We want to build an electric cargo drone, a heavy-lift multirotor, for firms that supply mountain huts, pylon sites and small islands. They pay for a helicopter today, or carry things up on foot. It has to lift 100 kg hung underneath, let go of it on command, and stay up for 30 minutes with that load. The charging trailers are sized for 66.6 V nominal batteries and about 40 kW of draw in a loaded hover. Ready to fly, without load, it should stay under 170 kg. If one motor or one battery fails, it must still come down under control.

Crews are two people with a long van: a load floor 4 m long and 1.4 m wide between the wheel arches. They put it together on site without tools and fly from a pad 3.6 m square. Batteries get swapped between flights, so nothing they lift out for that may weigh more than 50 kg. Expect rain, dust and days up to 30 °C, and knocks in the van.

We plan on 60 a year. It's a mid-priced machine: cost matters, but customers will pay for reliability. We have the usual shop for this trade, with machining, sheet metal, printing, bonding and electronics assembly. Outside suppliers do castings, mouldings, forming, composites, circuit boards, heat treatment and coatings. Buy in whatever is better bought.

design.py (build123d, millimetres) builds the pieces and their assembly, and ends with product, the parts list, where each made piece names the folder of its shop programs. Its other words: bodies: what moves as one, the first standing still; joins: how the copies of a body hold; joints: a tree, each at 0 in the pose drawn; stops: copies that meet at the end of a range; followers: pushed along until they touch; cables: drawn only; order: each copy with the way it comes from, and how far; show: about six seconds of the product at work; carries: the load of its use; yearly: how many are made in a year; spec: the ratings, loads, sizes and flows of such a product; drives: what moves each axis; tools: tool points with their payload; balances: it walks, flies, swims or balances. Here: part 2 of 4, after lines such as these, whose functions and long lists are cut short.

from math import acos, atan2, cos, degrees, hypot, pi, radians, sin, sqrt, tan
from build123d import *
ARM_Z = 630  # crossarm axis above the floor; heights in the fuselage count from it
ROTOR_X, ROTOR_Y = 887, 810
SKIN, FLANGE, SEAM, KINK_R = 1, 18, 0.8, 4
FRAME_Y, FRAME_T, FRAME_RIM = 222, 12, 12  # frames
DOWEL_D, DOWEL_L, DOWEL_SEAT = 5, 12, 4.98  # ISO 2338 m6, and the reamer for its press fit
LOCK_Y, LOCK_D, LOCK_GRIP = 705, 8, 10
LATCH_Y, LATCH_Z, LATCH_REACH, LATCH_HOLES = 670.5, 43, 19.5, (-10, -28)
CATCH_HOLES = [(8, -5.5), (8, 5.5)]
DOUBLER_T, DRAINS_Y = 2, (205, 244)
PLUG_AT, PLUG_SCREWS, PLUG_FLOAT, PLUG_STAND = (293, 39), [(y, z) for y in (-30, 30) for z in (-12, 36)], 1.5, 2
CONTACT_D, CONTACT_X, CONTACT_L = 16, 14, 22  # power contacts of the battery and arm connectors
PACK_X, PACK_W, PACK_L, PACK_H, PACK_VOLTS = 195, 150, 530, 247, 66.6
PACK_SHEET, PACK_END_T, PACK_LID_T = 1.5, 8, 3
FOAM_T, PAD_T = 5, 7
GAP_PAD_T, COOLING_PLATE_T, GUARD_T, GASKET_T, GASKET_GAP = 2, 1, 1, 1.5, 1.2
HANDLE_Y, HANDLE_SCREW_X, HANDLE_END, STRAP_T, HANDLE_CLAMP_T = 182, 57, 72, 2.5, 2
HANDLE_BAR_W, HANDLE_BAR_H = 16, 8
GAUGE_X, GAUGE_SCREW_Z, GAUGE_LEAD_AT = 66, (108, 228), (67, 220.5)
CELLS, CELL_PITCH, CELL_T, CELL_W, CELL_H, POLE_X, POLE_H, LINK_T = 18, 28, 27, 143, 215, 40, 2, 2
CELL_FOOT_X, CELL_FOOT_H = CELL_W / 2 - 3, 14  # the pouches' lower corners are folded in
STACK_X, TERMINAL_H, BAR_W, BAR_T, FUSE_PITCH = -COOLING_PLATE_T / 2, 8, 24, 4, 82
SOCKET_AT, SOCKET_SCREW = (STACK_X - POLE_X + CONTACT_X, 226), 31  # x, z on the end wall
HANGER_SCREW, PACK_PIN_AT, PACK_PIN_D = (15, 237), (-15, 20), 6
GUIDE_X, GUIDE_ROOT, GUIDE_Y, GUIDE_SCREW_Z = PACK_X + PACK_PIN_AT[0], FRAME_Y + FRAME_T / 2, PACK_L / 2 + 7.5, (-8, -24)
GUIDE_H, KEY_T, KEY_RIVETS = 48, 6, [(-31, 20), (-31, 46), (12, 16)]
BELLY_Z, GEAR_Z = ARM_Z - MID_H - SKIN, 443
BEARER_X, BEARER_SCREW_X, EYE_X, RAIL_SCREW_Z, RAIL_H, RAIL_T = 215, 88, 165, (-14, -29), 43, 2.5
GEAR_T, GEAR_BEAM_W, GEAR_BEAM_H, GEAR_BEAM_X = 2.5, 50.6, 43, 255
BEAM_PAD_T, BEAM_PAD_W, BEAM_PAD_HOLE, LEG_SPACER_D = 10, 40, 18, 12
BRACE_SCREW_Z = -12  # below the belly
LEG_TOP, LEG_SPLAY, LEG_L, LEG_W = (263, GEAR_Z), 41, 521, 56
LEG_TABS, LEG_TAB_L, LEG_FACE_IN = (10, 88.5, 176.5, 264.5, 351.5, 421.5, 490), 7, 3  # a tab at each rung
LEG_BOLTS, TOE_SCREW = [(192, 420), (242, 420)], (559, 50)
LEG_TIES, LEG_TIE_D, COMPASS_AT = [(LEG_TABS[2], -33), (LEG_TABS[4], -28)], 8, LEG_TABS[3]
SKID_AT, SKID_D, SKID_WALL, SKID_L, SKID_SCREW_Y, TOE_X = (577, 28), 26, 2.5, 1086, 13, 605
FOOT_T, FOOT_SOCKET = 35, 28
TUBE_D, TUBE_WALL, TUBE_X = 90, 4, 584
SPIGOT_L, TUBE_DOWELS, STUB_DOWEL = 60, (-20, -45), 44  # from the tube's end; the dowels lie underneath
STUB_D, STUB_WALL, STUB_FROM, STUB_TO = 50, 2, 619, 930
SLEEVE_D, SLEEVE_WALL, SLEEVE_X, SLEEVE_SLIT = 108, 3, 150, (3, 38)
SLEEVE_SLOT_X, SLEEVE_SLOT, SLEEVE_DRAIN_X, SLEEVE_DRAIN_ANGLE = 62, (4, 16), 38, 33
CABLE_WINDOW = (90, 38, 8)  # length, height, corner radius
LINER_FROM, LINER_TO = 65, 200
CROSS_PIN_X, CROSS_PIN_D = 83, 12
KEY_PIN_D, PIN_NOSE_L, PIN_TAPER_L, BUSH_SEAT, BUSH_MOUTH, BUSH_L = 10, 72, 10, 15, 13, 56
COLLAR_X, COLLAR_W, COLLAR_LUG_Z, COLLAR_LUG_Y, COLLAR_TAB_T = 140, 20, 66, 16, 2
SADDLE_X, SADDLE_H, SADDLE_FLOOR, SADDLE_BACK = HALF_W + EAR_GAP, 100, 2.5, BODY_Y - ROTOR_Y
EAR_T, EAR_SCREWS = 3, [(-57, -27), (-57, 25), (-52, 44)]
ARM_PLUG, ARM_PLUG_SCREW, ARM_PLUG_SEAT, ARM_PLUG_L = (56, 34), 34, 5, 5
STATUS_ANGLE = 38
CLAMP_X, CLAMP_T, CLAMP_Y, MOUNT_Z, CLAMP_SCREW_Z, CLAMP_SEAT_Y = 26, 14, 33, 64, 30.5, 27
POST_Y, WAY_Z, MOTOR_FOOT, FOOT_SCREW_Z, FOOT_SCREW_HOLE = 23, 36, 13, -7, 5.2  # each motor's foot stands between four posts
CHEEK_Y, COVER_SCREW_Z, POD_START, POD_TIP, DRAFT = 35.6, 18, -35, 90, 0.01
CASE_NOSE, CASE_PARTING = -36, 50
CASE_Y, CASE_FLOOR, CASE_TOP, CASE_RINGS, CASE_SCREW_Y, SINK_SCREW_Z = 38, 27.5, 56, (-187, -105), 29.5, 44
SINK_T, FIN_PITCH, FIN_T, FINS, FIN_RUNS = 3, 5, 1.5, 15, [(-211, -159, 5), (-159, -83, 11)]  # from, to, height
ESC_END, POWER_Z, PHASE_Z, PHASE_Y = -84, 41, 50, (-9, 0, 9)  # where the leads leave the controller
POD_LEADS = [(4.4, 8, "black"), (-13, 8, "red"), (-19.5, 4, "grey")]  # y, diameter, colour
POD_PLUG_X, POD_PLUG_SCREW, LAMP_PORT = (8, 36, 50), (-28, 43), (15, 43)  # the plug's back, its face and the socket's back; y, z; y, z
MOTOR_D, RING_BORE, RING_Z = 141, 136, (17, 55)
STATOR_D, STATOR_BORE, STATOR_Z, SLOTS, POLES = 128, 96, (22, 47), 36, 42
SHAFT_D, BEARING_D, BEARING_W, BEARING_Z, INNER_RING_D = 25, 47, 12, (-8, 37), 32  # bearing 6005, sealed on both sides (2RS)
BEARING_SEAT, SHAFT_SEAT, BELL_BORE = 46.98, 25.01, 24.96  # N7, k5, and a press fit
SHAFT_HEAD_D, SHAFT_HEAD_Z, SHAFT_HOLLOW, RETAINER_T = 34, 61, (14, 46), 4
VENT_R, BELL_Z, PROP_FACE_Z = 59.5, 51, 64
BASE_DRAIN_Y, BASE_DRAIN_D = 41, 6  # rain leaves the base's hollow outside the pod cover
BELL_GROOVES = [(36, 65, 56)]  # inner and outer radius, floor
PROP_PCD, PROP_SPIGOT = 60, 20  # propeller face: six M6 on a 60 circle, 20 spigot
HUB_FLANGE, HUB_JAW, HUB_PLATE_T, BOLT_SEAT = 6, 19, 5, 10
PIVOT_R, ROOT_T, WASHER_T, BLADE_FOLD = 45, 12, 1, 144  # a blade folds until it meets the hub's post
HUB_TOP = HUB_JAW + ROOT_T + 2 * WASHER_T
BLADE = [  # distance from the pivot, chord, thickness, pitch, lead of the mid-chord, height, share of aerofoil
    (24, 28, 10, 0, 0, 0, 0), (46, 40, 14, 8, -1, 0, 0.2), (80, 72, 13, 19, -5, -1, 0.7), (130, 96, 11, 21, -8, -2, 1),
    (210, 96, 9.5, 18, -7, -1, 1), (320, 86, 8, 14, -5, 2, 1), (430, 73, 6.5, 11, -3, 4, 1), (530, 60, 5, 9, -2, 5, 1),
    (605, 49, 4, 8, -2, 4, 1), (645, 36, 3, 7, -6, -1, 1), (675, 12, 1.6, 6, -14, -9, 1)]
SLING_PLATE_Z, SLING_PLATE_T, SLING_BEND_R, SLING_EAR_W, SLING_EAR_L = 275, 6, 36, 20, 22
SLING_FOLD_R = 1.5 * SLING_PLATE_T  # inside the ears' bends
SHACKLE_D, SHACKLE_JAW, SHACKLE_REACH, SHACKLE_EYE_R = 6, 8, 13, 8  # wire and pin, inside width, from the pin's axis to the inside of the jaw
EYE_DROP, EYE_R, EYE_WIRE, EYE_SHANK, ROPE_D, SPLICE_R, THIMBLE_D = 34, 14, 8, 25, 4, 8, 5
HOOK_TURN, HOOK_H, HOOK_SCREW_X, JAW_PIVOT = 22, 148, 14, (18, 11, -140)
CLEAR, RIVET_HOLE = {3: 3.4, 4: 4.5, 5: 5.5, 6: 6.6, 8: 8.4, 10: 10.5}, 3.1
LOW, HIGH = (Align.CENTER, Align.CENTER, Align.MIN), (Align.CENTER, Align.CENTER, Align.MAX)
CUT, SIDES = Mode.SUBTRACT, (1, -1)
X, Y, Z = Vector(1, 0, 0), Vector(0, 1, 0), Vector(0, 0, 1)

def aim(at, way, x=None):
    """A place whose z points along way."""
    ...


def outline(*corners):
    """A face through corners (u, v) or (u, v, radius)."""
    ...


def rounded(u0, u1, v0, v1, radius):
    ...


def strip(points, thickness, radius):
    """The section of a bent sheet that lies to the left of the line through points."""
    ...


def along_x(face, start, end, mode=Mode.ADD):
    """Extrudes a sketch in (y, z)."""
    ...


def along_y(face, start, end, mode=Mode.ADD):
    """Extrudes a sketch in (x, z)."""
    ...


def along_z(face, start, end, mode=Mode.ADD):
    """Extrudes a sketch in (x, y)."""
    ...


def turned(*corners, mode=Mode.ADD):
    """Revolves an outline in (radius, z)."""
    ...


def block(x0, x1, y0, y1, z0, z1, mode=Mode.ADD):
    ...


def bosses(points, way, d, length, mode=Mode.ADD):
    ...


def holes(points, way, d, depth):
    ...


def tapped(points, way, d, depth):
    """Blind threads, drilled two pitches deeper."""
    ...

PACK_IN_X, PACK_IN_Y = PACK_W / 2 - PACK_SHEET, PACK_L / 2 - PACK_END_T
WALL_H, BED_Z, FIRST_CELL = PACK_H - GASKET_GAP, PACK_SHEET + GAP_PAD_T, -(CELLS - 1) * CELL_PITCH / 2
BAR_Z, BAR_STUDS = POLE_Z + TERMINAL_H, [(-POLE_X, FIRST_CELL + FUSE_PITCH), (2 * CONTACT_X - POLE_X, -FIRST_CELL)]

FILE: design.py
def make_battery_stud():
    with BuildPart() as stud:
        turned((2.75, 0), (5, 0), (5, 5), (7, 5), (8, 6), (8, 6.8), (2.75, 6.8))
    return stud.part


def make_handle_bar():
    """Takes a handle's pull under the lid to both side sheets"""
    with BuildPart() as bar:
        Box(2 * PACK_IN_X, HANDLE_BAR_W, HANDLE_BAR_H)
        holes([(s * HANDLE_SCREW_X, 0, HANDLE_BAR_H / 2) for s in SIDES], -Z, 5, HANDLE_BAR_H)
        for s in SIDES:
            tapped([(s * PACK_IN_X, 0, 0)], -X * s, 4, 8)
    return bar.part


def make_charge_gauge():
    low, high = GAUGE_SCREW_Z
    with BuildPart() as gauge:
        along_y(rounded(-7, 7, low - 5, high + 5, 3), 0, 3)
        along_x(outline((0, low + 5), (25, low + 6, 4), (25, high - 6, 4), (0, high - 5)), -7, 7)
        bosses([(GAUGE_LEAD_AT[0] - GAUGE_X, 0, GAUGE_LEAD_AT[1])], -Y, 4.8, PACK_END_T + 1)  # a bush takes the lead through the wall
        holes([(0, 0, z) for z in GAUGE_SCREW_Z], Y, CLEAR[3], 3)
    return gauge.part


def make_floor_pad():
    with BuildPart() as pad:
        Box(CELL_W - 4, 2 * PACK_IN_Y, GAP_PAD_T, align=LOW)
    return pad.part


def make_side_pad():
    """Leads the heat from the cells' edges to the case, which stands in the rotors' wash; it is squeezed by a quarter."""
    with BuildPart() as pad:
        Box(GAP_PAD_T, 2 * PACK_IN_Y, BED_Z + CELL_H - 21, align=LOW)
    return pad.part


def make_cooling_plate():
    """Closes the side windows, and gives off the cells' heat through them."""
    with BuildPart() as plate:
        Box(COOLING_PLATE_T, 2 * PACK_IN_Y - 0.6, 212, align=LOW)
    return plate.part


def make_cell_pad():
    """Takes up the cells' tolerance and swelling"""
    with BuildPart() as pad:
        Box(CELL_W - 10, CELL_PITCH - CELL_T, CELL_H - 10, align=LOW)
    return pad.part


def make_end_pad():
    with BuildPart() as pad:
        Box(CELL_W - 4, PAD_T, CELL_H - 4, align=LOW)
    return pad.part


def make_cell():  # three pouches, their joined tabs and their sleeve are drawn as one solid
    half = [(CELL_FOOT_X, 0), (CELL_FOOT_X, CELL_FOOT_H), (CELL_W / 2, CELL_FOOT_H + 4), (CELL_W / 2, CELL_H)]
    with BuildPart() as cell:
        along_y(outline(*half, *[(-x, z) for x, z in half[::-1]]), -CELL_T / 2, CELL_T / 2)
        with Locations(*[(s * POLE_X, 0, CELL_H) for s in SIDES]):
            Box(36, 14, POLE_H, align=LOW)
    return cell.part


def make_edge_guard():
    """Keeps the floor's rivets off the cells"""
    with BuildPart() as guard:
        Box(GUARD_T, CELL_T - 2 * FIRST_CELL - 6, CELL_FOOT_H, align=LOW)
    return guard.part


def make_cell_link():
    with BuildPart() as link:
        with BuildSketch():
            RectangleRounded(50, CELL_PITCH + 16, 4)
        extrude(amount=LINK_T)
    return link.part


def make_pack_fuse():
    """A bolt-down fuse from the plus terminal, at the origin, to the plus bar."""
    with BuildPart() as fuse:
        along_z(rounded(-11, 11, -9, FUSE_PITCH + 9, 3), 0, BAR_T)
        along_y(rounded(-15, 15, -4, 7, 2), 16, FUSE_PITCH - 16)
        holes([(0, 0, 0), (0, FUSE_PITCH, 0)], Z, CLEAR[6], BAR_T)
    return fuse.part


def make_pack_terminal():
    with BuildPart() as terminal:
        Box(22, 16, TERMINAL_H, align=LOW)
        bosses([(0, 0, TERMINAL_H)], Z, 6, 13)
    return terminal.part


def make_plus_bar():
    """Runs over the links from the fuse to the socket"""
    (x0, y0), (x1, y1) = BAR_STUDS
    w = BAR_W / 2
    with BuildPart() as bar:
        along_z(outline((x0 - w, y0 - w, 4), (x0 + w, y0 - w, 4), (x0 + w, y1 - 42, 4), (x1 + w, y1 - 42, 12), (x1 + w, y1 + 10, 4), (x1 - w, y1 + 10, 4), (x1 - w, y1 - 18, 4),
                        (x0 - w, y1 - 18, 12)), 0, BAR_T)
        holes([(*p, 0) for p in BAR_STUDS], Z, 6, BAR_T)
    return bar.part


def make_bar_insulator():
    """Lies between the links and the plus bar"""
    (x, y0), (_, y1) = BAR_STUDS
    with BuildPart() as sheet:
        along_z(rounded(x - 18, x + 18, y0 - 66, y1 - 12, 3), 0, TERMINAL_H - LINK_T - BAR_T)
    return sheet.part


def make_current_sensor():
    with BuildPart() as sensor:
        along_z(rounded(-11, 11, -16, 16, 2), 0, 8)
    return sensor.part


def make_battery_monitor():
    """A potted board that lies on the cells between the two rows of poles."""
    with BuildPart() as monitor:
        along_z(rounded(-12, 12, -150, 150, 3), 0, 9)
        with Locations((5, 0, 9)), GridLocations(0, 90, 1, 4):
            Box(8, 22, 5, align=LOW)
    return monitor.part


def make_battery_socket():
    """Its two forked blades reach through the wall and slide under the nuts of the minus terminal and the plus bar."""
    y, blade, stud = PLUG_AT[0] - PACK_L / 2, BAR_Z - SOCKET_AT[1], -FIRST_CELL - PACK_L / 2
    with BuildPart() as socket:
        along_z(rounded(-25, 25, y - 11, y + 11, 4), -45.5, -21)
        chamfer(socket.edges().group_by(Axis.Z)[0], 1.5)
        along_x(outline((0, 12), (12, 12), (y + 11, -10), (y + 11, -21), (0, -21)), -25, 25)
        along_y(rounded(-37, 37, -14, 14, 5), 0, 5)
        along_y(rounded(-25.7, 25.7, -4.7, 10.7, 3.5), -PACK_END_T - 1, 0)
        for x in (-CONTACT_X, CONTACT_X):
            block(x - 10, x + 10, stud - 8, 0, blade, blade + BAR_T)
            along_z(rounded(x - 3.3, x + 3.3, stud - 14, stud + 4, 3.2), blade, blade + BAR_T, CUT)
            holes([(x, y, -45.5)], Z, CONTACT_D + 0.2, CONTACT_L + 2)
        holes([(s * SOCKET_SCREW, 0, 0) for s in SIDES], Y, CLEAR[4], 5)
    return socket.part


# ---------------------------------------------------------------- carriers and landing gear

LEG = Pos(LEG_TOP[0], 0, LEG_TOP[1]) * Rot(0, 90 - LEG_SPLAY, 0)  # x runs down the leg's outer face
BRACE_X, BEAM_PAD_Z = LEG_BOLTS[0][0], GEAR_Z - GEAR_T - BEAM_PAD_T


def leg_spot(x, z, *radius):
    """A point of the front view in the leg's own (x, z)."""
    p = (LEG.inverse() * Pos(x, 0, z)).position
    return (p.X, p.Z, *radius)


def make_bearer():
    h, t = BELLY_Z - GEAR_Z, FRAME_T / 2
    with BuildPart() as bearer:
        along_y(rounded(-BEARER_X, BEARER_X, -h, 0, 2), -t, t)
        for s in SIDES:
            for near, far in ((4, 80), (96, 157)):  # each bay keeps a diagonal
                along_y(outline((s * near, -6, 4), (s * (far - 5), -6, 4), (s * near, 10 - h, 4)), -t, t, CUT)
                along_y(outline((s * far, -10, 4), (s * far, 6 - h, 4), (s * (near + 5), 6 - h, 4)), -t, t, CUT)
            holes([(s * GUIDE_X, -t, z) for z in GUIDE_SCREW_Z], Y, CLEAR[5], FRAME_T)
            tapped([(s * BEARER_X, 0, z) for z in RAIL_SCREW_Z], -X * s, 6, 11.5)
        holes([(s * BEARER_SCREW_X, 0, 0) for s in SIDES], -Z, CLEAR[6], h)
        holes([(s * BRACE_X, -t, BRACE_SCREW_Z) for s in SIDES], Y, CLEAR[6], FRAME_T)
        tapped([(s * EYE_X, 0, -h) for s in SIDES], Z, 8, 15)
    return bearer.part


def make_brace():
    """An arch from the front to the rear bearer and their legs' inner bolts; it keeps slings and skid drag from tipping them"""
    face, leg, bolt = FRAME_Y - FRAME_T / 2, FRAME_Y - LEG_W / 2, LEG_BOLTS[0][1] - BELLY_Z
    half = [(face, -4, 1), (face, -20, 2), (leg, -36, 8), (leg, bolt - 8, 2), (leg - 24, bolt - 8, 6), (95, -40, 30)]
    with BuildPart() as brace:
        along_x(outline(*half, *[(-y, z, r) for y, z, r in half[::-1]]), -FRAME_T / 2, FRAME_T / 2)
        for s in SIDES:
            along_x(outline((s * 98, -10, 5), (s * (leg - 6), -10, 5), (s * (leg - 6), bolt + 8, 5), (s * (leg - 34), bolt + 8, 5), (s * 98, -34, 5)), -FRAME_T / 2, FRAME_T / 2, CUT)
            for near, far in ((3, 44), (50, 92)):
                along_x(rounded(s * near, s * far, -34, -10, 6), -FRAME_T / 2, FRAME_T / 2, CUT)
            tapped([(0, s * face, BRACE_SCREW_Z)], -Y * s, 6, 15)
            tapped([(0, s * leg, bolt)], -Y * s, 8, 16)
    return brace.part


def make_rail():
    """A channel that carries a battery's outer edge."""
    half = PACK_L / 2 - 2
    with BuildPart() as rail:
        along_y(strip([(42, 0), (0, 0), (0, -RAIL_H), (18, -RAIL_H)], RAIL_T, RAIL_T), -half, half)
        for k in range(-3, 4):
            along_x(rounded(56 * k - 22, 56 * k + 22, 12 - RAIL_H, -12, 9), 0, RAIL_T, CUT)
        holes([(0, s * FRAME_Y, z) for s in SIDES for z in RAIL_SCREW_Z], X, CLEAR[6], RAIL_T)
    return rail.part


def make_battery_guide():
    """Reaches from the bearer round the battery's end, leads it down and takes its lock pin"""
    wall, back, pin = PACK_L / 2 + 0.5 - GUIDE_ROOT, GUIDE_Y - GUIDE_ROOT, PACK_PIN_AT[1]
    with BuildPart() as guide:
        along_x(outline((0, -31), (16, -31, 3), (back, -14, 4), (back, GUIDE_H, 1), (back - 3.5, GUIDE_H, 1), (wall, GUIDE_H - 9, 3), (wall, -5, 3.5),
                        (24, -5, 3.5), (18, -1, 3), (0, -1)), -FRAME_T / 2, FRAME_T / 2)
        tapped([(0, 0, z) for z in GUIDE_SCREW_Z], Y, 5, 10)
        holes([(0, back, pin)], -Y, CLEAR[6], back - wall)
    return guide.part


def make_gear_beam():
    half = GEAR_BEAM_W / 2
    with BuildPart() as beam:
        along_x(strip([(half, -GEAR_BEAM_H), (half, 0), (-half, 0), (-half, -GEAR_BEAM_H)], GEAR_T, GEAR_T), -GEAR_BEAM_X, GEAR_BEAM_X)
        holes([(24 * k, -half, -17) for k in range(-7, 8)] + [(24 * k + 12, -half, -31) for k in range(-7, 7)], Y, 11, GEAR_BEAM_W)
        holes([(s * x, -half, z - GEAR_Z) for s in SIDES for x, z in LEG_BOLTS], Y, CLEAR[8], GEAR_BEAM_W)
        holes([(s * BEARER_SCREW_X, 0, 0) for s in SIDES], -Z, CLEAR[6], GEAR_T)
        holes([(s * EYE_X, 0, 0) for s in SIDES], -Z, CLEAR[8], GEAR_T)
    return beam.part


def make_beam_pad():
    """Takes a leg's moment from its two spacers straight to the bearer, so that the gear beam's web is only squeezed"""
    (inner, z), (outer, _) = LEG_BOLTS
    half, bolt = BEAM_PAD_W / 2, z - BEAM_PAD_Z
    with BuildPart() as pad:
        along_y(outline((BEARER_SCREW_X - 10, 0, 1), (inner - 11, 0, 6.5), (inner - 8.5, bolt - 9, 7), (outer + 9, bolt - 9, 8), (outer + 9, BEAM_PAD_T, 8),
                        (BEARER_SCREW_X - 10, BEAM_PAD_T, 1)), -half, half)
        holes([(x, -half, bolt) for x in (inner, outer)], Y, LEG_SPACER_D + 0.05, BEAM_PAD_W)
        holes([((inner + outer) / 2, -half, -5)], Y, BEAM_PAD_HOLE, BEAM_PAD_W)
        holes([(BEARER_SCREW_X, 0, 0)], Z, CLEAR[6], BEAM_PAD_T)
        holes([(EYE_X, 0, 0)], Z, CLEAR[8], BEAM_PAD_T)
    return pad.part


def make_leg_face():
    half = LEG_W / 2 - GEAR_T
    with BuildPart() as face:
        block(0, LEG_L, -half, half, -GEAR_T, 0)
        with Locations(*[(s, 0) for s in LEG_TABS]):
            Box(LEG_TAB_L, LEG_W - 0.4, GEAR_T, align=HIGH)
        for k in range(10):
            s, middle = SIDES[k % 2], 62 + 40 * k
            along_z(outline((middle - 33, s * 21, 3), (middle + 33, s * 21, 3), (middle, -s * 22, 5)), -GEAR_T, 0, CUT)
    return face.part


def make_leg_cheek():
    """A tapering ladder."""
    top, foot, knee, t = 75, 50, 440, GEAR_T / 2

    def depth(s):
        return top + (foot - top) * s / knee

    with BuildPart() as cheek:
        along_y(outline((0, 0), (LEG_L, 0), leg_spot(TOE_X, 8, 3), leg_spot(566, 8, 12), leg_spot(537, 38, 20), (knee, -foot, 40), (0, -top, 20),
                        leg_spot(177, 405, 8), leg_spot(177, 439, 4)), -t, t)
        for near, far in ((20, 83), (94, 171), (182, 259), (270, 346), (357, 416), (427, 472)):
            along_y(outline((near, -9, 8), (far, -9, 8), (far, 8 - depth(far), 8), (near, 8 - depth(near), 8)), -t, t, CUT)
        with Locations(*[(s, 0, -LEG_FACE_IN - t) for s in LEG_TABS]):
            Box(LEG_TAB_L + 0.3, GEAR_T, GEAR_T + 0.25, mode=CUT)
        holes([(s, -t, z) for s, z in LEG_TIES], Y, CLEAR[4], GEAR_T)
        for spots, d in ((LEG_BOLTS, CLEAR[8]), ([TOE_SCREW], CLEAR[5]), ([SKID_AT], SKID_D + 0.6)):
            holes([(u, -t, v) for u, v in (leg_spot(*p) for p in spots)], Y, d, GEAR_T)
    return cheek.part


def make_leg_tie():
    """Draws both cheeks on to the face's edges and closes the leg's open side"""
    length = LEG_W - 2 * GEAR_T
    with BuildPart() as tie:
        Cylinder(LEG_TIE_D / 2, length)
        for s in SIDES:
            tapped([(0, 0, s * length / 2)], -Z * s, 4, 10)
    return tie.part


def make_compass():
    """Sits inside the front left leg, far from the power leads."""
    with BuildPart() as compass:
        Box(36, 34, 24, align=HIGH)
        fillet(compass.edges(), 2)
    return compass.part


def make_leg_spacer():
    with BuildPart() as spacer:
        Cylinder(LEG_SPACER_D / 2, GEAR_BEAM_W - 2 * GEAR_T - 0.3)
        Hole(4.1)
    return spacer.part


def make_skid_clamp():
    half, (x, z) = LEG_W / 2 - GEAR_T, SKID_AT
    with BuildPart() as clamp:
        along_y(outline((TOE_X - x, -19, 2), (TOE_X - x, 12, 2), (11, 32, 3), (-22, 32, 4), (-28, 19, 4), (-18, -10, 8), (-9, -19, 6)), -half, half)
        holes([(0, -half, 0)], Y, SKID_D + 0.3, 2 * half)
        for s in SIDES:
            tapped([(TOE_SCREW[0] - x, s * half, TOE_SCREW[1] - z)], -Y * s, 5, 11)
        holes([(TOE_X - x, s * SKID_SCREW_Y, 0) for s in SIDES], -X, 6, 20)
    return clamp.part


def make_skid():
    with BuildPart() as skid:
        bosses([(0, -SKID_L / 2, 0)], Y, SKID_D, SKID_L)
        holes([(0, -SKID_L / 2, 0)], Y, SKID_D - 2 * SKID_WALL, SKID_L)
    return skid.part


def make_foot():
    """A pocketed rubber triangle; y is up, the skid enters at z = 0."""
    with BuildPart() as foot:
        along_z(outline((-57, -SKID_AT[1], 7), (57, -SKID_AT[1], 7), (9, 55, 5), (-9, 55, 5)), 0, FOOT_T)
        holes([(0, 0, 0)], Z, SKID_D - 1.2, FOOT_SOCKET)
        holes([(0, 0, FOOT_T)], -Z, 22, 4)
        for turn in (0, 120, 240):
            for pocket in (outline((-17, 21, 2), (-2, 21, 2), (-2, 33, 2), (-10, 33, 2)), outline((17, 21, 2), (2, 21, 2), (2, 33, 2), (10, 33, 2)), outline((-8, 37, 1.5), (8, 37, 1.5), (0, 49, 1.5))):
                along_z(Rot(0, 0, turn) * pocket, 0, FOOT_T / 2 - 3, CUT)
                along_z(Rot(0, 0, turn) * pocket, FOOT_T / 2 + 3, FOOT_T, CUT)
    return foot.part


# ---------------------------------------------------------------- load hook

SLING_HEADING = degrees(atan2(FRAME_Y, EYE_X))
EYE_Z = BEAM_PAD_Z - EYE_DROP
SLING_RUN, SLING_RISE = hypot(EYE_X, FRAME_Y) - SLING_BEND_R, EYE_Z - SLING_PLATE_Z - SLING_PLATE_T / 2
SLING_EAR = Pos(SLING_BEND_R, 0) * Rot(0, -degrees(atan2(SLING_RISE, SLING_RUN)), 0)  # x runs up the underside of one of the plate's ears
SLING_SPAN = (SLING_EAR.inverse() * Pos(hypot(EYE_X, FRAME_Y), 0, EYE_Z - SLING_PLATE_Z)).position.X - SLING_EAR_L  # from the shackle's pin to the lifting eye's centre
SHACKLE_EYE = SHACKLE_REACH + SHACKLE_D + 4 + SHACKLE_EYE_R


def make_lifting_eye():
    with BuildPart() as eye:
        turned((0, -EYE_SHANK), (4, -EYE_SHANK), (4, 0), (10, 0), (10, 8), (7, 12), (7, EYE_DROP - EYE_R - 1), (0, EYE_DROP - EYE_R - 1))
        with Locations(aim((0, 0, EYE_DROP), Y, X)):
            Torus(EYE_R, EYE_WIRE / 2)
    return eye.part


def make_sling():
    """A rope along x, spliced round a thimble in the shackle's eye and another in the lifting eye; the shackle's pin is the origin."""
    near = SHACKLE_EYE + SHACKLE_EYE_R - (SHACKLE_D + THIMBLE_D) / 2 + SPLICE_R
    far = SLING_SPAN - EYE_R + (EYE_WIRE + THIMBLE_D) / 2 - SPLICE_R
    with BuildPart() as sling:
        bosses([(near + SPLICE_R, 0, 0)], X, ROPE_D, far - near - 2 * SPLICE_R)
        with Locations(*[aim((x, 0, 0), Z, Y) for x in (near, far)]):
            Torus(SPLICE_R, THIMBLE_D / 2)
    return sling.part


def make_shackle():
    """A jaw round a pin along z, and a closed eye toward x; the swivel between them is drawn solid"""
    jaw, leg, crown = SHACKLE_JAW / 2, (SHACKLE_JAW + SHACKLE_D) / 2, SHACKLE_REACH + SHACKLE_D / 2
    with BuildPart() as shackle:
        with BuildLine(Plane.XZ) as path:
            Line((4, -leg), (crown - leg, -leg))
            ThreePointArc((crown - leg, -leg), (crown, 0), (crown - leg, leg))
            Line((crown - leg, leg), (4, leg))
        with BuildSketch(Plane((4, 0, -leg), z_dir=X)):
            Circle(SHACKLE_D / 2)
        sweep(path=path.line)
        bosses([(crown, 0, 0)], X, SHACKLE_D - 1, SHACKLE_EYE - SHACKLE_EYE_R - crown)
        with Locations(aim((SHACKLE_EYE, 0, 0), Y, X)):
            Torus(SHACKLE_EYE_R, SHACKLE_D / 2)
        for s in SIDES:
            bosses([(0, 0, s * (jaw - 0.5))], Z * s, 2 * SHACKLE_D + 1, SHACKLE_D + 1)
        holes([(0, 0, 0)], Z, SHACKLE_D + 0.3, 2 * leg)
        holes([(0, 0, 0)], -Z, SHACKLE_D, 2 * leg)
    return shackle.part


SHACKLE_W = SHACKLE_JAW + 2 * SHACKLE_D + 1


def make_shackle_pin():
    with BuildPart() as pin:
        turned(*shank(SHACKLE_D, SHACKLE_W), (4.5, 0), (4.5, 4, 1), (0, 4))
        hexagon(4, 1, 4, CUT)
    return pin.part


SLING_TURNS = [Rot(0, 0, turn + s * SLING_HEADING) for turn in (0, 180) for s in (-1, 1)]


def make_sling_plate():
    """Its four ears are bent up into line with the slings"""
    root, half, tip = SLING_BEND_R - 5, SLING_EAR_W / 2, (SLING_EAR * Pos(SLING_EAR_L + 9, 0)).position
    ear = Plane.XZ.offset(half) * strip([(root, 0), (SLING_BEND_R, 0), (tip.X, tip.Z)], SLING_PLATE_T, SLING_FOLD_R)
    with BuildPart() as plate:
        along_z(outline(*[tuple((turn * Pos(root, y)).position)[:2] for turn in SLING_TURNS for y in (-half, half)]), 0, SLING_PLATE_T)
        for turn in SLING_TURNS:
            extrude(turn * ear, SLING_EAR_W, dir=Plane(turn).y_dir)
            with Locations(turn * SLING_EAR * Pos(SLING_EAR_L, 0)):
                Cylinder(CLEAR[6] / 2, 3 * SLING_PLATE_T, mode=CUT)
        with PolarLocations(HOOK_SCREW_X, 2, HOOK_TURN):
            Hole(CLEAR[6] / 2)
        Hole(4.5)
    return plate.part


def make_hook_case():  # motor, worm and driver lie inside it
    x, y, z = JAW_PIVOT
    with BuildPart() as case:
        along_y(outline((-26, 0), (26, 0), (38, -34, 8), (37, -HOOK_H, 4), (-37, -HOOK_H, 4), (-38, -34, 8)), -19, 19)
        chamfer(case.faces().filter_by(Axis.Y).edges(), 2)
        block(x - 3.2, x + 3.2, -20, 20, -HOOK_H, z + 19, CUT)
        bosses([(x - 4, y, z)], X, 6, 8)
        holes([(s * HOOK_SCREW_X, 0, 0) for s in SIDES], -Z, 6, 14)
    return case.part


def make_hook_jaw():
    with BuildPart() as jaw:
        along_x(outline((6, 6, 6), (-6, 6, 6), (-6, -25, 6), (-19, -25, 6), (-19, -6), (-25, -6), (-25, -33, 13), (6, -33, 14)), -3, 3)
        holes([(-3, 0, 0)], X, 6.1, 6)
    return jaw.part


# ---------------------------------------------------------------- crossarm: x runs along it, the fuselage lies at -y


def tube(d, wall, start, end):
    bosses([(start, 0, 0)], X, d, end - start)
    holes([(start, 0, 0)], X, d - 2 * wall, end - start)


def cable_window():
    length, height, radius = CABLE_WINDOW
    along_y(rounded(-length / 2, length / 2, -height / 2, height / 2, radius), 0, -SLEEVE_D, CUT)


def make_arm_tube():
    with BuildPart() as arm:
        tube(TUBE_D, TUBE_WALL, -TUBE_X, TUBE_X)
        cable_window()
        holes([(s * CROSS_PIN_X, -TUBE_D, 0) for s in SIDES], Y, CROSS_PIN_D, 2 * TUBE_D)
        holes([(s * (TUBE_X + x), 0, 0) for s in SIDES for x in TUBE_DOWELS], -Z, DOWEL_D, TUBE_D)
    return arm.part


STATUS_WAY = Vector(0, sin(radians(STATUS_ANGLE)), cos(radians(STATUS_ANGLE)))
DRAIN_WAYS = [Y.rotate(Axis.X, s * SLEEVE_DRAIN_ANGLE) for s in SIDES]


def sleeve_slot(side):
    width, height = SLEEVE_SLOT
    return Pos(side * SLEEVE_SLOT_X, 0) * rounded(-width / 2, width / 2, -height / 2, height / 2, width / 2)


def make_sleeve():
    width, length = SLEEVE_SLIT
    with BuildPart() as sleeve:
        tube(SLEEVE_D, SLEEVE_WALL, -SLEEVE_X, SLEEVE_X)
        cable_window()
        holes([(s * CROSS_PIN_X, 0, 0) for s in SIDES], -Y, CROSS_PIN_D, SLEEVE_D)
        holes([(s * CROSS_PIN_X, 0, 0) for s in SIDES], Y, CLEAR[6], SLEEVE_D)
        holes([(0, 0, 0)], STATUS_WAY, 10, SLEEVE_D)
        for s, way in zip(SIDES, DRAIN_WAYS):  # slots and holes drain the room between the liners
            along_y(sleeve_slot(s), 0, SLEEVE_D, CUT)
            holes([(x * SLEEVE_DRAIN_X, 0, 0) for x in SIDES], way, 3, SLEEVE_D)
        for s in SIDES:  # slits let the collars close the ends
            along_y(rounded(s * (SLEEVE_X - length), s * (SLEEVE_X + width), -width / 2, width / 2, width / 2), 0, -SLEEVE_D, CUT)
    return sleeve.part


def make_liner():
    bore, seat, step, length = TUBE_D / 2 + 0.15, SLEEVE_D / 2 - SLEEVE_WALL - 0.05, SLEEVE_X + 10 - LINER_FROM, LINER_TO - LINER_FROM
    with BuildPart() as liner:
        turned((bore, 0), (seat - 1, 0), (seat, 1), (seat, step - 1), (seat - 1, step), (47.5, step), (47.5, length - 1), (46.5, length), (bore, length))
        holes([(0, -SLEEVE_D, CROSS_PIN_X - LINER_FROM)], Y, CROSS_PIN_D, 2 * SLEEVE_D)
    return liner.part


def make_neck():
    """Joins the 90 tube, which ends at z = 0, to the 50 stub; dowels along y clock both bonds and back them up."""
    spigot, socket, seat = TUBE_D / 2 - TUBE_WALL - 0.15, STUB_D / 2 + 0.15, STUB_FROM - TUBE_X
    with BuildPart() as neck:
        turned((38.5, -SPIGOT_L), (spigot - 0.5, -SPIGOT_L), (spigot, 1 - SPIGOT_L), (spigot, 0), (TUBE_D / 2, 0), (TUBE_D / 2, 14, 60), (27.5, 66, 50), (27.5, 80), (socket + 0.5, 80),
               (socket, 79.5), (socket, seat), (23, seat), (23, seat - 3), (35, seat - 3), (38.5, 22))
        holes([(0, 0, z) for z in (*TUBE_DOWELS, STUB_DOWEL)], Y, DOWEL_SEAT, TUBE_D)
    return neck.part


def make_stub():
    with BuildPart() as stub:
        tube(STUB_D, STUB_WALL, STUB_FROM - ROTOR_X, STUB_TO - ROTOR_X)
        holes([(-CLAMP_X, -STUB_D, 0)], Y, 5.1, 2 * STUB_D)
        holes([(TUBE_X + STUB_DOWEL - ROTOR_X, 0, 0)], -Z, DOWEL_D, STUB_D)
    return stub.part


def make_stub_bush():
    """Keeps the leads off the stub's edge"""
    r = STUB_D / 2 - STUB_WALL
    with BuildPart() as bush:
        turned((r - 0.8, -8), (r, -8), (r, 0), (STUB_D / 2 - 0.3, 0), (STUB_D / 2 - 0.3, 1.5), (r - 0.8, 1.5, 1.2))
    return bush.part

def saddle_profile():
    """The ribs' outline in (y, z), hollowed for the sleeve."""
    rim = SADDLE_BACK + 20
    half = [(SADDLE_BACK, SADDLE_H), (rim, SADDLE_H), (-7, SLEEVE_D / 2 + 3)]
    with BuildSketch() as profile:
        add(outline(*half, *[(y, -z) for y, z in half[::-1]]))
        Circle(SLEEVE_D / 2, mode=CUT)
    return profile.face()


def make_saddle():
    floor, top = SADDLE_BACK + SADDLE_FLOOR, SADDLE_H - 3
    with BuildPart() as saddle:
        along_x(saddle_profile(), -SADDLE_X, SADDLE_X)
        with BuildSketch(mode=Mode.PRIVATE) as pockets:
            add([rounded(a * near, a * far, b * low, b * top, 6.5) for a in SIDES for b in SIDES for near, far, low in ((1.5, 41, 27), (44, 71, 1.5), (74, 104, 13))])
        along_y(pockets.sketch, floor, 0, CUT)
        along_y(rounded(-ARM_PLUG[0] / 2, ARM_PLUG[0] / 2, -ARM_PLUG[1] / 2, ARM_PLUG[1] / 2, 6.5), SADDLE_BACK, 0, CUT)
        along_y(rounded(-39.5, 39.5, -20.5, 20.5, 7), SADDLE_BACK, SADDLE_BACK + ARM_PLUG_SEAT, CUT)  # the plug comes out backward
        holes([(s * ARM_PLUG_SCREW, SADDLE_BACK, 0) for s in SIDES], Y, 3, 20)
        holes([(s * CROSS_PIN_X, SADDLE_BACK, 0) for s in SIDES], Y, CROSS_PIN_D, 20)
        holes([(s * CROSS_PIN_X, SADDLE_BACK, 0) for s in SIDES], Y, 18, 3.2)
        for s in SIDES:
            holes([(s * SADDLE_X, y, z) for y, z in EAR_SCREWS], -X * s, 4, 8)
    return saddle.part


CROSS_PIN_L = SLEEVE_D / 2 - SLEEVE_WALL - 0.4 - SADDLE_BACK  # from the saddle's back to the sleeve's far wall


def arm_pin(nose_d):
    """Pins saddle, sleeve and tube together; its nose has centred the arm before the ears reach the fuselage"""
    r, nose = CROSS_PIN_D / 2 - 0.075, nose_d / 2 - 0.075
    with BuildPart() as pin:
        turned((0, -PIN_NOSE_L), (2.5, -PIN_NOSE_L), (nose, PIN_TAPER_L - PIN_NOSE_L), (nose, 0.2), (8.5, 0.2), (8.5, 3.2), (r, 3.2), (r, CROSS_PIN_L - 0.3), (r - 0.3, CROSS_PIN_L), (0, CROSS_PIN_L))
        tapped([(0, 0, CROSS_PIN_L)], -Z, 6, 14.5)
    return pin.part


def make_cross_pin():
    return arm_pin(CROSS_PIN_D)


def make_key_pin():
    """Its thinner nose and bush stop an arm that is upside down well before the contacts meet."""
    return arm_pin(KEY_PIN_D)


def make_collar_tab():
    """Hangs outboard from the collar's lower screw, which is the origin."""
    with BuildPart() as tab:
        along_y(outline((-8, -7, 3), (14, -7, 3), (22, 8, 3), (38, 8, 2), (38, -6, 3), (48, -6, 3), (48, 15, 3), (21, 15, 3), (12, 6, 3), (-8, 6, 3)), -COLLAR_TAB_T / 2, COLLAR_TAB_T / 2)
        holes([(0, -COLLAR_TAB_T / 2, 0)], Y, CLEAR[6], COLLAR_TAB_T)
    return tab.part


def make_collar_half():
    with BuildPart() as collar:
        with BuildSketch(Plane.YZ) as section:
            Circle(SLEEVE_D / 2 + 4.5)
            RectangleRounded(2 * COLLAR_LUG_Y, 2 * COLLAR_LUG_Z + 16, 2.5)
            fillet([v for v in section.vertices() if abs(abs(v.X) - COLLAR_LUG_Y) < 0.01 and abs(v.Y) < 60], 5.5)
            Circle(SLEEVE_D / 2, mode=CUT)
            with Locations((1, 0)):
                Rectangle(SLEEVE_D, 2 * SLEEVE_D, align=(Align.MAX, Align.CENTER), mode=CUT)
        extrude(amount=COLLAR_W / 2, both=True)
        holes([(0, COLLAR_LUG_Y, COLLAR_LUG_Z)], -Y, CLEAR[6], COLLAR_LUG_Y)
        holes([(0, COLLAR_LUG_Y, -COLLAR_LUG_Z)], -Y, 6, COLLAR_LUG_Y)
    return collar.part


CATCH_Y = LATCH_Y + LATCH_REACH - ROTOR_Y


def make_ear():
    with BuildPart() as ear:
        along_x(outline((CATCH_Y - 2, -35, 8), (-46, -35, 2), (-58, -8, 10), (-58, 8, 10), (-43, 39, 10), (-43, 54, 3), (CATCH_Y - 2, 54, 3)), -EAR_T / 2, EAR_T / 2)
        holes([(EAR_T, y, z) for y, z in EAR_SCREWS], -X, CLEAR[4], 2 * EAR_T)
        holes([(EAR_T, LOCK_Y - ROTOR_Y, 0)], -X, LOCK_D + 0.5, 2 * EAR_T)
        holes([(EAR_T, CATCH_Y + y, LATCH_Z + z) for y, z in CATCH_HOLES], -X, 3, 2 * EAR_T)
    return ear.part


def make_status_lamp():
    with BuildPart() as lamp:
        along_z(rounded(-28, 28, -11, 11, 3), SLEEVE_D / 2 - 3, SLEEVE_D / 2 + 2.5)
        holes([(-30, 0, 0)], X, SLEEVE_D, 60)
    return lamp.part


# ---------------------------------------------------------------- pod


def make_motor_clamp():
    """Half of a split clamp for the 50 tube; its posts carry the motors and leave a way for the leads."""
    post, way, feet = POST_Y, WAY_Z, [(0, CLAMP_Y, s * (MOUNT_Z + FOOT_SCREW_Z)) for s in SIDES]
    with BuildPart() as clamp:
        along_x(outline((0.5, -way), (post, -way, 3.5), (post, -MOUNT_Z), (CLAMP_Y, -MOUNT_Z), (CLAMP_Y, MOUNT_Z), (post, MOUNT_Z), (post, way, 3.5), (0.5, way)), -CLAMP_T / 2, CLAMP_T / 2)
        holes([(-CLAMP_T, 0, 0)], X, STUB_D, 2 * CLAMP_T)
        holes([(0, CLAMP_Y, CLAMP_SCREW_Z)], -Y, CLEAR[5], CLAMP_Y)
        holes(feet, -Y, FOOT_SCREW_HOLE, CLAMP_Y - post)
        holes([(0, CLAMP_Y, CLAMP_SCREW_Z), *feet], -Y, 9, CLAMP_Y - CLAMP_SEAT_Y)
        tapped([(0, 0.5, -CLAMP_SCREW_Z)], Y, 5, 14)
        holes([(0, CLAMP_Y, 0)], -Y, 5, 10)
        tapped([(0, CLAMP_Y, s * COVER_SCREW_Z) for s in SIDES], -Y, 4, 7.5)
        holes([(-CLAMP_T / 2, -POD_PLUG_SCREW[0], -POD_PLUG_SCREW[1])], X, 3, CLAMP_T)
    return clamp.part


def pod_hollow():
    """The room inside the pod cover; it widens toward the open end."""
    top, near = MOUNT_Z - 2.5, CLAMP_X + CLAMP_T / 2
    with BuildPart() as hollow:
        along_y(outline((POD_START, -70), (35, -69), (35, 1 - top), (77, 1.6 - top, 2), (POD_TIP - 2.5, -22), (POD_TIP - 2.5, 22), (77, top - 1.6, 2), (35, top - 1), (35, 69), (POD_START, 70)), -40, 40)
        plan = [(x, CLAMP_Y + (near - x) * DRAFT) for x in (POD_START, POD_TIP)]
        along_z(outline(*plan, *[(x, -y) for x, y in plan[::-1]]), -70, 70, Mode.INTERSECT)
    return hollow.part


def bead(start, way, d, length):
    """A round-ended rib."""
    with Locations(aim(start, way, -Y if start[1] > 0 else Y)):
        add(Solid.revolve(Plane.XZ * outline((0, -d / 2), (d / 2, -d / 2, d / 2), (d / 2, length + d / 2, d / 2), (0, length + d / 2)), 360, Axis.Z))


def make_pod_cover():
    top, hollow = MOUNT_Z - 0.5, pod_hollow()
    with BuildPart() as cover:
        along_y(outline((POD_START, -top), (79, 1.4 - top), (POD_TIP, -22), (POD_TIP, 22), (79, top - 1.4), (POD_START, top)), -CHEEK_Y, CHEEK_Y)
        chamfer([e for e in cover.edges() if e.center().X > 80 and abs(e.center().Y) > 30], 2)
        for s in SIDES:
            bead((-10, s * (CHEEK_Y - 23), 0), X, 50, 68)  # the swell that carries on the tube's line
            for up in SIDES:
                for x in (-24, 12):
                    bead((x, s * (CHEEK_Y - 4.6), up * 17), Z * up, 14, 31)
                bead((36, s * (CHEEK_Y - 6), up * 48), X, 16, 32)
                along_y(rounded(-14, 4, up * 44, up * 58, 3), s * CHEEK_Y, s * (CHEEK_Y + 2))
        add(hollow, mode=CUT)
        for up in SIDES:  # vents
            along_y(rounded(-11, -2, up * 16, up * 34, 4), -45, 45, CUT)
            along_x(rounded(-17, 17, up * 42, up * 50, 3.5), 76, POD_TIP, CUT)
        holes([(-CLAMP_X, -45, 0)], Y, CLEAR[5], 90)
        holes([(CLAMP_X, -45, s * COVER_SCREW_Z) for s in SIDES], Y, CLEAR[4], 90)
        holes([(POD_TIP, 0, 0)], -X, 30.4, 4)
    return cover.part


def make_pod_lamp():
    with BuildPart() as lamp:
        turned((0, -7), (15, -7), (15, 0), (19, 0), (18, 1), (0, 1))
    return lamp.part


def drafted(half, base, *heights):
    """A section in (y, z) that is widest at base and narrows with the draft."""
    side = [(half - abs(z - base) * DRAFT, z) for z in sorted({base, *heights})]
    return outline(*side, *[(-y, z) for y, z in side[::-1]])


def case_hollows():
    """The tub, which is open upward, and the hood over the leads, which is open downward."""
    with BuildPart() as tub:
        along_y(outline((-212.4, CASE_FLOOR), (-81, CASE_FLOOR), (-80, CASE_TOP), (-80, 70), (-213, 70)), -CASE_Y, CASE_Y)
        along_x(drafted(CASE_Y - 1.85, 70, CASE_FLOOR), -220, 0, Mode.INTERSECT)
    with BuildPart() as hood:
        along_y(outline((-81, 20), (CASE_NOSE + 1, 20), (CASE_NOSE + 1, 49.4), (-52, CASE_TOP + 1), (-77, CASE_TOP + 6), (-77.2, CASE_TOP), (-80, CASE_TOP), (-81, CASE_FLOOR)), -CASE_Y, CASE_Y)
        along_x(drafted(CASE_Y - 2.3, 20, 70), -220, 0, Mode.INTERSECT)
    return tub.part, hood.part


def make_controller_case():
    """A tub on two half rings; two of them clamp the stub between them."""
    under, hollows = STUB_D / 2 + 0.2, case_hollows()
    with BuildPart() as case:
        along_y(outline((-214.6, 22.4), (CASE_NOSE - 0.4, 22.4), (CASE_NOSE, CASE_PARTING), (CASE_NOSE - 0.1, 52), (-52, CASE_TOP + 3), (-79.3, CASE_TOP + 9), (-80, CASE_TOP), (-214, CASE_TOP),
                        (-215, CASE_PARTING)), -CASE_Y, CASE_Y)
        along_x(drafted(CASE_Y, CASE_PARTING, 20, 70), -220, 0, Mode.INTERSECT)
        block(-216, -70, -33, 33, 20, under, CUT)
        for x in CASE_RINGS:
            along_y(Pos(x, 0) * drafted(2, under, 0.5), -CASE_SCREW_Y, CASE_SCREW_Y)
            with Locations(*[(x, s * CASE_SCREW_Y, 0.5) for s in SIDES]):
                Cone(5, 5.3, under - 0.5, align=LOW)
        for s in SIDES:
            along_x(Pos(s * CASE_SCREW_Y, 0) * drafted(1.2, under, 14), *CASE_RINGS)
        add(hollows, mode=CUT)
        holes([(-216, 0, 0)], X, STUB_D, 200)
        with Locations(*[(x, s * CASE_SCREW_Y) for x in CASE_RINGS for s in SIDES]):
            Cone(2.45, 2.15, CASE_FLOOR, align=LOW, mode=CUT)
        holes([(x, -CASE_Y, SINK_SCREW_Z) for x in CASE_RINGS], Y, CLEAR[3], 2 * CASE_Y)
        along_x(drafted(22.6, 70, CASE_PARTING), -81, -48.5, CUT)  # a notch for the heat sink's tongue
    return case.part


def phase_window(play):
    return rounded(-VENT_R - 6.5 - play, 6.5 + play - VENT_R, -15 - play, 15 + play, 4)


def make_heat_sink():
    """The controller's lid; a tongue holds the phase socket under the motor."""
    half = [(-213.5, CASE_Y, 2), (-80.5, CASE_Y, 2), (-80.5, 19, 3.5), (-49, 19, 3)]
    with BuildPart() as sink:
        along_z(outline(*half, *[(x, -y, r) for x, y, r in half[::-1]]), CASE_TOP, CASE_TOP + SINK_T)
        along_z(phase_window(0.15), CASE_TOP, CASE_TOP + SINK_T, CUT)
        for start, end, height in FIN_RUNS:
            with Locations(((start + end) / 2, 0, CASE_TOP + SINK_T)), GridLocations(0, FIN_PITCH, 1, FINS):
                Box(end - start, FIN_T, height, align=LOW)
        for x in CASE_RINGS:
            for s in SIDES:
                block(x - 5, x + 5, s * 30, s * (CASE_Y - 2.2), SINK_SCREW_Z - 4, CASE_TOP)
        holes([(x, -CASE_Y, SINK_SCREW_Z) for x in CASE_RINGS], Y, 3, 2 * CASE_Y)
    return sink.part


def make_controller():
    """A potted block on a heat spreader, with flying leads"""
    with BuildPart() as unit:
        along_z(rounded(-200, ESC_END, -26.5, 26.5, 3), 35, CASE_TOP)
        chamfer(unit.edges().group_by(Axis.Z)[0], 1)
    return unit.part


def make_phase_socket():
    with BuildPart() as socket:
        along_z(phase_window(0), CASE_TOP, CASE_TOP + SINK_T)
        along_z(phase_window(2), PHASE_Z - 4, CASE_TOP)
        holes([(-VENT_R, y, CASE_TOP + SINK_T) for y in PHASE_Y], -Z, 6.8, 11)
    return socket.part


def make_phase_plug():
    """Is potted into a vent of the motor base, and mates as the motor goes down on its posts"""
    face = CASE_TOP + SINK_T + 0.2 - MOUNT_Z
    with BuildPart() as plug:
        along_z(rounded(-VENT_R - 6.4, 6.4 - VENT_R, -16.9, 16.9, 6.4), face, 13)
        bosses([(-VENT_R, y, face) for y in PHASE_Y], -Z, 6, 10)
        chamfer(plug.edges().group_by(Axis.Z)[0], 1.5)
    return plug.part


def pod_connector(start, end):
    along_x(rounded(-22, 10, WAY_Z + 0.3, WAY_Z + 13, 4), start, end)
    return [(POD_PLUG_X[1], y, POWER_Z + 1.5) for y, _, _ in POD_LEADS[:2]]


def make_pod_plug():
    """Ends a controller's supply, CAN and lamp leads; its ear is screwed to the outer motor clamp"""
    (back, face, _), (y, z) = POD_PLUG_X, POD_PLUG_SCREW
    with BuildPart() as plug:
        bosses(pod_connector(back, face), X, 7, 11)
        along_x(rounded(5, LAMP_PORT[0] + 4, LAMP_PORT[1] - 4, LAMP_PORT[1] + 4, 2), back, face)
        along_x(rounded(y - 4, -18, z - 4, z + 4, 2), CLAMP_X + CLAMP_T / 2, face)
        holes([(face, y, z)], -X, CLEAR[3], 3)
        holes([(face, *LAMP_PORT)], -X, 5, 7)
    return plug.part


def make_pod_socket():
    with BuildPart() as socket:
        holes(pod_connector(*POD_PLUG_X[1:]), X, 7, 11.5)
    return socket.part


# ---------------------------------------------------------------- motor and propeller


def base_profile():
    """The turned outline of the motor base in (radius, z)."""
    seat, bore, low, top, foot = STATOR_BORE / 2 - 0.02, BEARING_SEAT / 2, BEARING_Z[0] + BEARING_W, BEARING_Z[1] + BEARING_W, -MOTOR_FOOT
    return [(bore + 0.5, foot), (41, foot), (41, 0), (50, 0), (51, 1), (51, 7), (70, 13), (70, 15.5), (50, 15.5), (50, STATOR_Z[0]), (seat, STATOR_Z[0]), (seat, top - 0.5), (seat - 0.5, top),
            (bore + 0.5, top), (bore, top - 0.5), (bore, BEARING_Z[1]), (21.5, BEARING_Z[1]), (21.5, low), (bore, low), (bore, foot + 0.5)]


def motor_foot():
    """The plan of the tenon that stands between the clamps' posts; it swells round the lower bearing."""
    with BuildSketch() as plan:
        RectangleRounded(2 * CLAMP_X + CLAMP_T, 2 * POST_Y - 0.1, 2)
        Circle(BEARING_D / 2 + 3)
        fillet([v for v in plan.vertices() if 1 < abs(v.X) < 20], 8.5)
    return plan.face()


def make_motor_base():
    round_foot = rounded(-45, 45, -45, 45, 1) - motor_foot()
    with BuildPart() as base:
        turned(*base_profile())
        turned((27, 4), (45.5, 4), (45.5, 50), (27, 50), mode=CUT)
        along_z(round_foot, -MOTOR_FOOT, 0, CUT)
        with BuildSketch():
            with PolarLocations(VENT_R, 8):
                SlotOverall(34, 13, rotation=90)
        extrude(amount=16, mode=CUT)
        holes([(0, s * BASE_DRAIN_Y, 0) for s in SIDES], Z, BASE_DRAIN_D, STATOR_Z[0])
        for s in SIDES:
            tapped([(x * CLAMP_X, s * (POST_Y - 0.05), FOOT_SCREW_Z) for x in SIDES], -Y * s, 5, 13.5)
    return base.part


def make_stator():
    low, high = STATOR_Z
    with BuildPart() as stator:
        with BuildSketch(Plane.XY.offset(low)):
            Circle(STATOR_D / 2)
            with PolarLocations(STATOR_D / 2 - 5, SLOTS, 180 / SLOTS):
                Rectangle(12, 1.4, mode=CUT)
            Circle(STATOR_BORE / 2, mode=CUT)
        extrude(amount=high - low)
        with Locations((0, 0, (low + high) / 2)), PolarLocations(STATOR_D / 2 - 6.5, SLOTS):  # coils
            Box(9, 7, high - low + 7)
    return stator.part


def make_magnet_ring():
    with BuildPart() as ring:
        turned((RING_BORE / 2, RING_Z[0]), (MOTOR_D / 2, RING_Z[0]), (MOTOR_D / 2, RING_Z[1]), (RING_BORE / 2, RING_Z[1]))
        with Locations((0, 0, sum(STATOR_Z) / 2)), PolarLocations(STATOR_D / 2 + 2.6, POLES):
            Box(4, 8, STATOR_Z[1] - STATOR_Z[0])
        with Locations((0, 0, RING_Z[1])), PolarLocations(MOTOR_D / 2, 8):  # balancing notches
            Box(8, 3, 6, mode=CUT)
    return ring.part


def bell_profile():
    """The turned outline of the bell in (radius, z)."""
    bore, spigot, foot, face, recess = BELL_BORE / 2, RING_BORE / 2 - 0.02, BEARING_Z[1] + BEARING_W, PROP_FACE_Z, SHAFT_HEAD_D / 2 + 0.2
    return [(bore + 0.3, foot), (15.5, foot), (15.5, BELL_Z), (spigot - 0.5, BELL_Z), (spigot, BELL_Z + 0.5), (spigot, RING_Z[1]), (72, RING_Z[1]), (72, 58.5), (70.5, 60), (41, 60), (37, face),
            (recess, face), (recess, SHAFT_HEAD_Z), (bore + 0.5, SHAFT_HEAD_Z), (bore, SHAFT_HEAD_Z - 0.5), (bore, foot + 0.3)]


def bell_window():
    return outline((43, -17, 5.5), (58, -25, 5.5), (64, 0, 40), (58, 25, 5.5), (43, 17, 5.5))


def make_bell():
    with BuildPart() as bell:
        turned(*bell_profile())
        for inner, outer, floor in BELL_GROOVES:
            turned((inner, BELL_Z), (outer, BELL_Z), (outer, floor), (inner, floor), mode=CUT)
        for k in range(6):  # cooling windows between the spokes
            along_z(Rot(0, 0, 60 * k) * bell_window(), 55, 61, CUT)
        with Locations((0, 0, PROP_FACE_Z)), PolarLocations(PROP_PCD / 2, 6, 30):
            Hole(3)
    return bell.part


SHAFT_END, SHAFT_TOP = BEARING_Z[0] + 0.5, PROP_FACE_Z + 3


def make_shaft():
    """Is pressed into the bell, and runs in the upper bearing well before the magnets reach the stator; its top is the propeller's spigot."""
    r, head, spigot, face = SHAFT_SEAT / 2, SHAFT_HEAD_D / 2, PROP_SPIGOT / 2 - 0.03, PROP_FACE_Z - 0.2
    with BuildPart() as shaft:
        turned((0, SHAFT_END), (r - 0.5, SHAFT_END), (r, SHAFT_END + 1), (r, SHAFT_HEAD_Z), (head, SHAFT_HEAD_Z), (head, face), (spigot, face), (spigot, SHAFT_TOP - 0.5),
               (spigot - 0.5, SHAFT_TOP), (0, SHAFT_TOP))
        holes([(0, 0, SHAFT_TOP)], -Z, *SHAFT_HOLLOW)
        tapped([(0, 0, SHAFT_END)], Z, 10, 18)
    return shaft.part


def make_shaft_retainer():
    """Its screw clamps both inner rings, their spacer and the bell against the shaft's head."""
    return make_ring(CLEAR[10], INNER_RING_D - 1, RETAINER_T)


def make_ring(bore, outside, width):
    with BuildPart() as ring:
        Cylinder(outside / 2, width, align=LOW)
        Hole(bore / 2)
    return ring.part


def make_bearing_spacer():
    return make_ring(SHAFT_D + 0.2, INNER_RING_D - 1, BEARING_Z[1] - BEARING_Z[0] - BEARING_W)


def make_hub():  # spigot seat and bolt pockets
    with BuildPart() as hub:
        with BuildSketch() as flange:
            Circle(37)
            SlotCenterToCenter(2 * PIVOT_R, 28)
            fillet([v for v in flange.vertices() if 30 < abs(v.X) < 40], 8)
        extrude(amount=HUB_FLANGE)
        bosses([(s * PIVOT_R, 0, 0) for s in SIDES], Z, 28, HUB_JAW)
        bosses([(0, 0, 0)], Z, 28, 16)
        bosses([(0, 0, 16)], Z, 18, HUB_TOP - 16)
        holes([(0, 0, 0)], Z, PROP_SPIGOT, 12)
        tapped([(0, 0, HUB_TOP)], -Z, 6, 13)
        for s in SIDES:  # pockets hold the pivot bolts' heads against turning
            along_z(rounded(s * PIVOT_R - 9, s * PIVOT_R + 9, -6.6, 6.6, 4.5), 0, BOLT_SEAT, CUT)
        holes([(s * PIVOT_R, 0, 0) for s in SIDES], Z, 8.1, HUB_JAW)
        with PolarLocations(PROP_PCD / 2, 6, 30):
            Cylinder(CLEAR[6] / 2, HUB_FLANGE, align=LOW, mode=CUT)
    return hub.part


def make_hub_plate():
    with BuildPart() as plate:
        with BuildSketch() as shape:
            Rectangle(2 * PIVOT_R, 20)
            with GridLocations(2 * PIVOT_R, 0, 2, 1):
                Circle(15)
            fillet([v for v in shape.vertices() if abs(v.X) < PIVOT_R and abs(v.Y) > 5], 10)
        extrude(amount=HUB_PLATE_T)
        holes([(s * PIVOT_R, 0, 0) for s in SIDES], Z, 8.1, HUB_PLATE_T)
        holes([(0, 0, 0)], Z, CLEAR[6], HUB_PLATE_T)
    return plate.part


def blade_section(hand, x, chord, thickness, pitch, lead, height, foil):
    """Between an ellipse and a cambered aerofoil; the leading edge lies toward hand * y."""
    points = []
    for k in range(16):
        along, across = cos(2 * pi * k / 16), sin(2 * pi * k / 16)
        u = chord * along / 2
        v = thickness / 2 * across * (1 + 0.65 * foil * along) / (1 + 0.16 * foil) + 0.035 * foil * chord * across ** 2
        points.append((x, hand * (lead + u * cos(radians(pitch)) - v * sin(radians(pitch))), height + u * sin(radians(pitch)) + v * cos(radians(pitch))))
    return Face(Wire([Edge.make_spline([Vector(p) for p in points], periodic=True, parameters=list(range(17)))]))


def make_blade(hand):
    """hand is 1 for a blade that turns anticlockwise from above."""
    with BuildPart() as blade:
        loft([blade_section(hand, *row) for row in BLADE])
        along_z(outline((-17, -17, 17), (34, -17, 8), (34, 17, 8), (-17, 17, 17)), -ROOT_T / 2, ROOT_T / 2)
        holes([(0, 0, -ROOT_T / 2)], Z, 8.1, ROOT_T)
    return blade.part


# ---------------------------------------------------------------- fasteners

CAP_HEAD = {3: (5.5, 2.5), 4: (7, 3), 5: (8.5, 4), 6: (10, 5), 8: (13, 6)}  # diameter, key
BUTTON_HEAD = {3: (5.7, 2), 4: (7.6, 2.5), 5: (9.5, 3), 6: (10.5, 4), 8: (14, 5), 10: (17.5, 6)}
LOCK_NUT = {4: (7, 3.2, 5), 5: (8, 4.7, 6.2), 6: (10, 5.2, 7), 8: (13, 6.8, 9.2)}  # across flats, height of the hexagon, whole height


def hexagon(flats, start, end, mode=Mode.ADD):
    along_z(outline(*[(flats / sqrt(3) * cos(k * pi / 3), flats / sqrt(3) * sin(k * pi / 3)) for k in range(6)]), start, end, mode)


def shank(d, length):
    return [(0, -length), (0.4 * d, -length), (d / 2, 0.1 * d - length), (d / 2, 0)]


def make_cap_screw(d, length):
    head, key = CAP_HEAD[d]
    with BuildPart() as screw:
        turned(*shank(d, length), (head / 2, 0), (head / 2, 0.9 * d), (0.45 * head, d), (0, d))
        hexagon(key, 0.45 * d, d, CUT)
    return screw.part


def make_button_screw(d, length):
    head, key = BUTTON_HEAD[d]
    with BuildPart() as screw:
        turned(*shank(d, length), (head / 2, 0), (head / 2, 0.1 * d), (0.42 * head, 0.36 * d), (0.26 * head, 0.55 * d), (0, 0.55 * d))
        hexagon(key, 0.2 * d, d, CUT)
    return screw.part


def make_set_screw(d, length):
    with BuildPart() as screw:
        turned(*shank(d, length), (0, 0))
        hexagon(d / 2, -0.55 * d, 0, CUT)
    return screw.part


def make_pivot_bolt():
    with BuildPart() as bolt:
        turned(*shank(8, 40), (0, 0))
        hexagon(13, 0, 5.3)
    return bolt.part


def make_shoulder_screw():
    shoulder = SKIN + DOUBLER_T + 2 * PLUG_STAND
    with BuildPart() as screw:
        turned((0, -shoulder - 5), (2, -shoulder - 5), (2, -shoulder), (2.5, -shoulder), (2.5, 0), (7, 0), (7, 1), (4, 1), (4, 3.5, 1), (0, 3.5))
        hexagon(3, 1, 3.5, CUT)
    return screw.part


def make_pin(d, length):
    with BuildPart() as pin:
        Cylinder(d / 2, length, align=LOW)
        chamfer(pin.edges().filter_by(GeomType.CIRCLE), d / 10)
    return pin.part


def make_thumb_screw():
    with BuildPart() as screw:
        turned(*shank(6, 30), (5, 0), (5, 10), (12, 10, 0.5), (12, 15, 0.5), (0, 15))
    return screw.part


def make_nut(d, flats, height, whole=None):
    with BuildPart() as nut:
        hexagon(flats, 0, height)
        if whole:
            Cylinder(0.46 * flats, whole, align=LOW)
        Hole(d / 2)
    return nut.part


def make_clinch_nut():
    with BuildPart() as nut:
        turned((1.5, -0.9), (2.1, -0.9), (2.1, 0), (3.15, 0), (3.15, 1.5), (1.5, 1.5))
    return nut.part


def make_insert():
    with BuildPart() as insert:
        turned((2, -6), (2.5, -6), (2.5, 0), (2, 0))
    return insert.part


def make_rivet(grip):
    with BuildPart() as rivet:
        turned((0, -grip - 1.8), (2.65, -grip - 1.8, 1.7), (2.65, -grip), (1.5, -grip), (1.5, 0), (2.65, 0), (2.65, 1.8, 1.7), (0, 1.8))
    return rivet.part


# ---------------------------------------------------------------- where each copy goes, in the order of assembly

PLACES, BODIES, JOINS, JOINTS, DRIVES, FOLLOWERS, STOPS, GROUPS, CABLES = {}, {"frame": []}, [], [], [], [], [], [], []
CENTRE, HERE, OVER = Pos(0, 0, ARM_Z), Location(), Rot(180, 0, 0)
TURNS = (HERE, Rot(0, 0, 180))  # the aircraft is the same after half a turn, but for the nose pod, the hook and the avionics
HALVES = [CENTRE * turn for turn in TURNS]


def spot(place, point=(0, 0, 0)):
    return [round(v, 3) for v in (place * Pos(*point)).position]


def heading(place, way=Z):
    return [round(v, 6) for v in (place * Pos(*way)).position - place.position]
